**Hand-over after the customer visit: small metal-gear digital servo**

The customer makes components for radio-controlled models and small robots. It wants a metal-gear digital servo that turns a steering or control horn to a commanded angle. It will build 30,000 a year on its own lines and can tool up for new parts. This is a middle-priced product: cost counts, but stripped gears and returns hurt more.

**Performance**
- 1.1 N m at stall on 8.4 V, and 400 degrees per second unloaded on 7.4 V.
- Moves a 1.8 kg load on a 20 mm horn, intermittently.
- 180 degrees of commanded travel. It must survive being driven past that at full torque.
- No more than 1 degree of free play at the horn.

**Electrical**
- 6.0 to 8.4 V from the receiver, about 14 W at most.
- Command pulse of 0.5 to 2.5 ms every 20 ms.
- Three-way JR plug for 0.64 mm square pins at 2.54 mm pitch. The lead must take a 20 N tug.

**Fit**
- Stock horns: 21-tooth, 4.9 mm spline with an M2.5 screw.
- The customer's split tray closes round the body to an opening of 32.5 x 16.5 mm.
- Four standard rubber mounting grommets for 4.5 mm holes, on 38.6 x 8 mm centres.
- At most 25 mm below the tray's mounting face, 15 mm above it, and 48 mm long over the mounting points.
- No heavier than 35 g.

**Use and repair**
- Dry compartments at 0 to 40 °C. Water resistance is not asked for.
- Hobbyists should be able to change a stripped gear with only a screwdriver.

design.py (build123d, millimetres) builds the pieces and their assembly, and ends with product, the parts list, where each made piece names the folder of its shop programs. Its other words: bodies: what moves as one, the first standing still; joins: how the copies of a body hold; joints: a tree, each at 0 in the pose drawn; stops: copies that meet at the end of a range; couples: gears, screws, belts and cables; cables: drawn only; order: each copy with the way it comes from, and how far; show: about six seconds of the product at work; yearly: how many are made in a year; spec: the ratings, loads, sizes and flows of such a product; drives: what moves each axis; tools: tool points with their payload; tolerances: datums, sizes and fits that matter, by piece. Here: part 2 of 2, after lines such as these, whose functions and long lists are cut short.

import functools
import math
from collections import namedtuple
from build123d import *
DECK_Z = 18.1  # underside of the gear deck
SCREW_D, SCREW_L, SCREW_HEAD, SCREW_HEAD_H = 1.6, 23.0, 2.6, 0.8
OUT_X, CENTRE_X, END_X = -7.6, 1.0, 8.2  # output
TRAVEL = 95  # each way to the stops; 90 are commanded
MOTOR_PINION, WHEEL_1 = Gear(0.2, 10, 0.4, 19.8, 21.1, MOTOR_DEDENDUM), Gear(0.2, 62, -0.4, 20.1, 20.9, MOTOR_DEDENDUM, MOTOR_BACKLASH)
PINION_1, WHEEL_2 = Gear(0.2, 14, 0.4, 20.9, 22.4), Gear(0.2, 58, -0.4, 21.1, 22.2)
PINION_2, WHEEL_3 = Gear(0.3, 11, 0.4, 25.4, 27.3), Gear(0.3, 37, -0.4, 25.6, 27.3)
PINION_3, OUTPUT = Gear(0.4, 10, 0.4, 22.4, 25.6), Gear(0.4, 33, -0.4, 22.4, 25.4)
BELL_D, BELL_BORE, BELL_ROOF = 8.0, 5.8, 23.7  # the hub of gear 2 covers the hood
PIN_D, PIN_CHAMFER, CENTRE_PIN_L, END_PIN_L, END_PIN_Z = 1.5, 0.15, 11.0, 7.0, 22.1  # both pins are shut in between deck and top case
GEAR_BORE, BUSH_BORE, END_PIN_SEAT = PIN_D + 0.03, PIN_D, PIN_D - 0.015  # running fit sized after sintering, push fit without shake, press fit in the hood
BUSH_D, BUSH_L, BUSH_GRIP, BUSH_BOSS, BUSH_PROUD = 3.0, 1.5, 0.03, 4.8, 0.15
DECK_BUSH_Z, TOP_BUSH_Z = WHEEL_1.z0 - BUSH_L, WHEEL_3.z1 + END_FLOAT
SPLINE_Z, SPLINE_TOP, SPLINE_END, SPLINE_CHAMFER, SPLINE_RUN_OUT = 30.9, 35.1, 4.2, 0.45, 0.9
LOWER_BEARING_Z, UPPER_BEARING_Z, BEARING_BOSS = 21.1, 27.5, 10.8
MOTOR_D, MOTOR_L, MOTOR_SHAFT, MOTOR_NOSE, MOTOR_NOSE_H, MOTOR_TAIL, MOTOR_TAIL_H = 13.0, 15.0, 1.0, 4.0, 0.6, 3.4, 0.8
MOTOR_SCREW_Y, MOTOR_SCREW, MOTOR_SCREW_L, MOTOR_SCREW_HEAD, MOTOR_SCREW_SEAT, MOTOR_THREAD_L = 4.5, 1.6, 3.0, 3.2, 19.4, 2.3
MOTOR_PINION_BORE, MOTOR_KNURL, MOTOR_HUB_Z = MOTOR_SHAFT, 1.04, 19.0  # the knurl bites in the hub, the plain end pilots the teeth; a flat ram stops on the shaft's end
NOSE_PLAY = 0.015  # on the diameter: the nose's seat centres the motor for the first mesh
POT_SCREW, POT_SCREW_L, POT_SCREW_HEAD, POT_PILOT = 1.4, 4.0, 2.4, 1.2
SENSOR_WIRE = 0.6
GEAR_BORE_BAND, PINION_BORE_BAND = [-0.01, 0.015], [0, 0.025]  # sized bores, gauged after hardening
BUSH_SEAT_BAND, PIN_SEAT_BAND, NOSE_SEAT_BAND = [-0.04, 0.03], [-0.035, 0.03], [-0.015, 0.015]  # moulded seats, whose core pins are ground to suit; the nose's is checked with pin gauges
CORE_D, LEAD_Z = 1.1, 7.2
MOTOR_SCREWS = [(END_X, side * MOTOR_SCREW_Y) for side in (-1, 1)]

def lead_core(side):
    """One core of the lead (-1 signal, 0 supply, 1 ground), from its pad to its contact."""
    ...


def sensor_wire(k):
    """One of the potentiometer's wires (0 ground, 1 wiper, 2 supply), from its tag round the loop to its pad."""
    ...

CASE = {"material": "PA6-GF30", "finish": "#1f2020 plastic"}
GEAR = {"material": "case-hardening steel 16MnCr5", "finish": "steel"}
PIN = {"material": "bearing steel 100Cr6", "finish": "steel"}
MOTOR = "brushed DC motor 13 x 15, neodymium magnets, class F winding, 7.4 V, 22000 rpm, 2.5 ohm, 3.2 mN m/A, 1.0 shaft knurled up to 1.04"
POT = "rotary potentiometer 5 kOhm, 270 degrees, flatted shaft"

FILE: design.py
BEARING = "ball bearing MR95 5 x 9 x 2.5"
PLUG = "JR plug with crimp contacts, 3 way, 2.54 pitch: DC supply 8.4 V 3 A and signal"
Z_UP, Z_DOWN = [0, 0, 1], [0, 0, -1]


def self_cutting(d, pitch, length):
    return [{"male": True, "d": d, "pitch": -pitch, "from": [0, 0, 0], "to": [0, 0, -length]}]


def hinge(name, x, z):
    return {"name": name, "type": "hinge", "on": "case", "moves": name, "at": [x, 0, z], "axis": Z_UP}


def put(way, travel, *copies):
    return {"put": list(copies), "from": way, "travel": travel}


def bore_band(d, x, z, band):
    return {"at": [x, 0, z], "d": d, "size": band}


product = {
    "name": "Metal-gear digital servo",
    "yearly": 30000,
    "pieces": {
        "Top case": {"folder": "top_case", **CASE},
        "Middle case": {"folder": "middle_case", **CASE},
        "Bottom cover": {"folder": "bottom_cover", **CASE},
        "Label": {"folder": "label", "material": "PET", "finish": "#2b4878 plastic"},
        "Grommet": {"folder": "grommet", "material": "TPU", "finish": "black rubber"},
        "Output gear": {"folder": "output_gear", **GEAR, "finish": "nickel"},
        "Coupler": {"folder": "coupler", "material": "acetal (POM)", "finish": "white plastic"},
        "Third gear": {"folder": "third_gear", **GEAR},
        "Second gear": {"folder": "second_gear", **GEAR},
        "First gear": {"folder": "first_gear", **GEAR},
        "Motor pinion": {"folder": "motor_pinion", "material": "alloy steel 42CrMo4", "finish": "steel"},
        "Control board": {"folder": "control_board", "material": "FR4", "finish": "green plastic"},
        "Centre pin": {"bought": "dowel pin 1.5 h6 x 11, length 0/-0.1, hardened and ground", **PIN, "grams": 0.15},
        "End pin": {"bought": "dowel pin 1.5 h6 x 7, length 0/-0.1, hardened and ground", **PIN, "grams": 0.1},
        "Bush": {"bought": "sintered iron-copper bush 1.5 H7 x 3 x 1.5", "material": "sintered steel", "finish": "copper", "grams": 0.05},
        "Motor": {"bought": MOTOR, "material": "steel", "finish": "zinc steel", "grams": 6.5,
                  "threads": [{"male": False, "d": MOTOR_SCREW, "pitch": 0.35, "from": [0, y, 0], "to": [0, y, -MOTOR_THREAD_L]} for x, y in MOTOR_SCREWS]},
        "Motor rotor": {"bought": MOTOR, "material": "steel", "finish": "copper", "grams": 3},
        "Potentiometer": {"bought": POT, "material": "PBT-GF30", "finish": "dark green plastic", "grams": 0.5},
        "Potentiometer shaft": {"bought": POT, "material": "steel", "finish": "steel", "grams": 0.25},
        "Bearing inner ring": {"bought": BEARING, "material": "bearing steel 100Cr6", "finish": "steel", "grams": 0.18},
        "Bearing outer ring": {"bought": BEARING, "material": "bearing steel 100Cr6", "finish": "steel", "grams": 0.36},
        "Case screw": {"bought": "thread-forming screw for plastics 1.6 x 23, cross pan head", "material": "steel", "finish": "blackened steel", "grams": 0.33,
                       "threads": self_cutting(SCREW_D, 0.5, SCREW_L)},
        "Sensor screw": {"bought": "thread-forming screw for plastics 1.4 x 4, cross pan head", "material": "steel", "finish": "nickel", "grams": 0.06,
                         "threads": self_cutting(POT_SCREW, 0.45, POT_SCREW_L)},
        "Motor screw": {"bought": "ISO7045 M1.6x3"},
        "Plug": {"bought": PLUG, "material": "PBT-GF30", "finish": "#1c1d1d plastic", "grams": 0.3},
        "Plug contact": {"bought": PLUG, "material": "phosphor bronze", "finish": "gold", "grams": 0.07},
    },
    "bodies": {
        "case": ["Middle case-1", "Top case-1", "Bottom cover-1"],
        "output": ["Output gear-1", "Coupler-1", "Potentiometer shaft-1", "Bearing outer ring-1", "Bearing inner ring-2"],
        "third gear": ["Third gear-1"],
        "second gear": ["Second gear-1"],
        "first gear": ["First gear-1"],
        "motor": ["Motor rotor-1", "Motor pinion-1"],
    },
    # The coupler and the sensor's shaft are keyed by their flats. The grease, and the thread locker on the motor screws, are not listed
    "joins": [
        ["Motor pinion-1", "Motor rotor-1", "press"], ["Coupler-1", "Output gear-1", "press"], ["End pin-1", "Middle case-1", "press"],
        ["Bush-1", "Middle case-1", "press"], ["Bush-2", "Top case-1", "press"], ["Bush-3", "Top case-1", "press"],
        ["Control board-1", "Motor-1", "solder"], ["Label-1", "Top case-1", "glue"],
    ],
    "tolerances": {
        "Top case": {"features": [bore_band(BUSH_D - BUSH_GRIP, x, TOP_BUSH_Z + BUSH_L / 2, BUSH_SEAT_BAND) for x in (CENTRE_X, END_X)]},
        "Middle case": {"features": [bore_band(BUSH_D - BUSH_GRIP, CENTRE_X, DECK_BUSH_Z + BUSH_L / 2, BUSH_SEAT_BAND),
                                     bore_band(END_PIN_SEAT, END_X, (END_PIN_Z + BELL_ROOF) / 2, PIN_SEAT_BAND),
                                     bore_band(MOTOR_NOSE + NOSE_PLAY, END_X, DECK_Z + MOTOR_NOSE_H, NOSE_SEAT_BAND)]},
        "Motor pinion": {"features": [bore_band(MOTOR_PINION_BORE, 0, MOTOR_PINION.z0, PINION_BORE_BAND)]},
        "First gear": {"features": [bore_band(GEAR_BORE, 0, PINION_1.z0, GEAR_BORE_BAND)]},
        "Second gear": {"features": [bore_band(GEAR_BORE, 0, PINION_2.z0, GEAR_BORE_BAND)]},
        "Third gear": {"features": [bore_band(GEAR_BORE, 0, WHEEL_3.z0, GEAR_BORE_BAND)]},
    },
    "joints": [
        {**hinge("output", OUT_X, UPPER_BEARING_Z), "range": [-TRAVEL, TRAVEL]},
        hinge("third gear", CENTRE_X, WHEEL_3.z0), hinge("second gear", END_X, PINION_2.z0), hinge("first gear", CENTRE_X, WHEEL_1.z1), hinge("motor", END_X, DECK_Z),
    ],
    "stops": [{"joint": "output", "at": end, "between": ["Output gear-1", "Top case-1"]} for end in (-TRAVEL, TRAVEL)],
    "couples": [
        {"follows": "third gear", "drive": "output", "ratio": -OUTPUT.teeth / PINION_3.teeth, "between": ["Third gear-1", "Output gear-1"]},
        {"follows": "second gear", "drive": "third gear", "ratio": -WHEEL_3.teeth / PINION_2.teeth, "between": ["Second gear-1", "Third gear-1"]},
        {"follows": "first gear", "drive": "second gear", "ratio": -WHEEL_2.teeth / PINION_1.teeth, "between": ["First gear-1", "Second gear-1"]},
        {"follows": "motor", "drive": "first gear", "ratio": -WHEEL_1.teeth / MOTOR_PINION.teeth, "between": ["Motor pinion-1", "First gear-1"]},
    ],
    # Stall, at the controller's limit: 1.95 A x 3.2 mN m/A x 285 x 0.62 = 1.1 N m. Unloaded at 7.4 V, slowed by grease from 22000 to 19000 rpm: 19000 rpm / 285 = 400 deg/s, 0.15 s for 60 degrees.
    # Lifting the rated 0.37 N m takes 0.65 A, 1.05 W in the cold winding; holding it takes 0.4 W at most, as the gears' friction then helps.
    # Like all of its class the servo is for intermittent motion; the controller cuts the duty back by the motor's current and temperature.
    "drives": [{"joint": "output", "by": ["Motor-1", "Motor rotor-1"], "rated": 0.37, "peak": 1.1, "speed": 400, "brake": False}],
    # The rated load is 18 N across a 20 mm horn (0.35 N m). No horn is fitted, so it stands on the spline's end
    "tools": [{"on": "Output gear-1", "at": [OUT_X, 0, SPLINE_TOP], "payload_kg": 1.8}],
    # Rails: 6.0 to 8.4 V from the receiver, 1.7 A at most, on the red and brown cores (26 AWG) to J1; 3.3 V, 10 mA, from regulator U2.
    # Motor: H-bridge Q1, Q2, Q5, Q6 (30 V, 5 A; the motor can draw 3.4 A at most); its tags are soldered into the board at M1.
    # Motor's guard: controller U1 reads the current on shunt R1, holds it under 1.95 A and its product with the duty under 1.66 A, and reads the temperature on thermistor R3 by the brush cap.
    # Potentiometer: 3.3 V, wiper and ground on three wires to RV1, read by U1.
    # Command: the orange core to J1, read by U1. There is no brake or stop button; the host cuts the supply.
    # U1 is programmed through TP1 and NRST; its firmware is no part of this design.
    "cables": [
        *[{"d": CORE_D, "finish": colour + " plastic", "through": lead_core(side)} for side, colour in ((-1, "#e08a28"), (0, "#c81e28"), (1, "#3d2422"))],
        *[{"d": SENSOR_WIRE, "finish": colour + " plastic", "through": sensor_wire(k)} for k, colour in enumerate(("black", "white", "red"))],
    ],
    # Lead and sensor wires are soldered while the board lies beside the open case; then it is set on its ribs and soldered to the motor's tags.
    # Grommet, lead and plug come to the board as one harness, and are listed as steps of their own
    "order": [
        {"put": ["Middle case-1"]},
        put(Z_UP, 10, "Bush-1"),
        put(Z_UP, 10, "End pin-1"),
        put(Z_DOWN, 25, "Potentiometer-1", "Potentiometer shaft-1"),
        put(Z_DOWN, 18, "Sensor screw-1", "Sensor screw-2"),
        {"put": ["First gear-1"], "path": [[0, 0, 0.35], [0, 20, 0]]},
        put(Z_UP, 15, "Centre pin-1"),
        {"group": "motor", "steps": [{"put": ["Motor-1", "Motor rotor-1"]}, put(Z_UP, 5, "Motor pinion-1")]},
        put(Z_DOWN, 22, "@motor"),
        put(Z_UP, 15, "Motor screw-1", "Motor screw-2"),
        put(Z_UP, 15, "Second gear-1"),
        put(Z_UP, 10, "Bearing inner ring-1", "Bearing outer ring-1"),
        {"group": "output", "steps": [{"put": ["Output gear-1"]}, put(Z_DOWN, 8, "Coupler-1")]},
        put(Z_UP, 15, "@output"),
        put(Z_UP, 18, "Third gear-1"),
        put(Z_UP, 12, "Bearing inner ring-2", "Bearing outer ring-2"),
        {"group": "top", "steps": [{"put": ["Top case-1"]}, put(Z_DOWN, 15, "Bush-2", "Bush-3")]},
        put(Z_UP, 22, "@top"),
        put(Z_DOWN, 10, "Grommet-1"),
        put(Z_DOWN, 8, "Control board-1"),
        put(Z_DOWN, 12, "Bottom cover-1"),
        put(Z_DOWN, 28, *[f"Case screw-{k}" for k in (1, 2, 3, 4)]),
        put(Z_UP, 8, "Label-1"),
        put(Z_UP, 20, "Plug-1", "Plug contact-1", "Plug contact-2", "Plug contact-3"),
    ],
    "show": [{"move": {"output": 90}, "seconds": 1.2}, {"move": {"output": -90}, "seconds": 2.0}, {"move": {"output": 45}, "seconds": 1.6}, {"move": {"output": 0}, "seconds": 1.0}],
    "spec": {"grams": 28, "volts": 8.4, "watts": 14, "loads": [{"joint": "output", "newton_metres": 1.1}]},
}
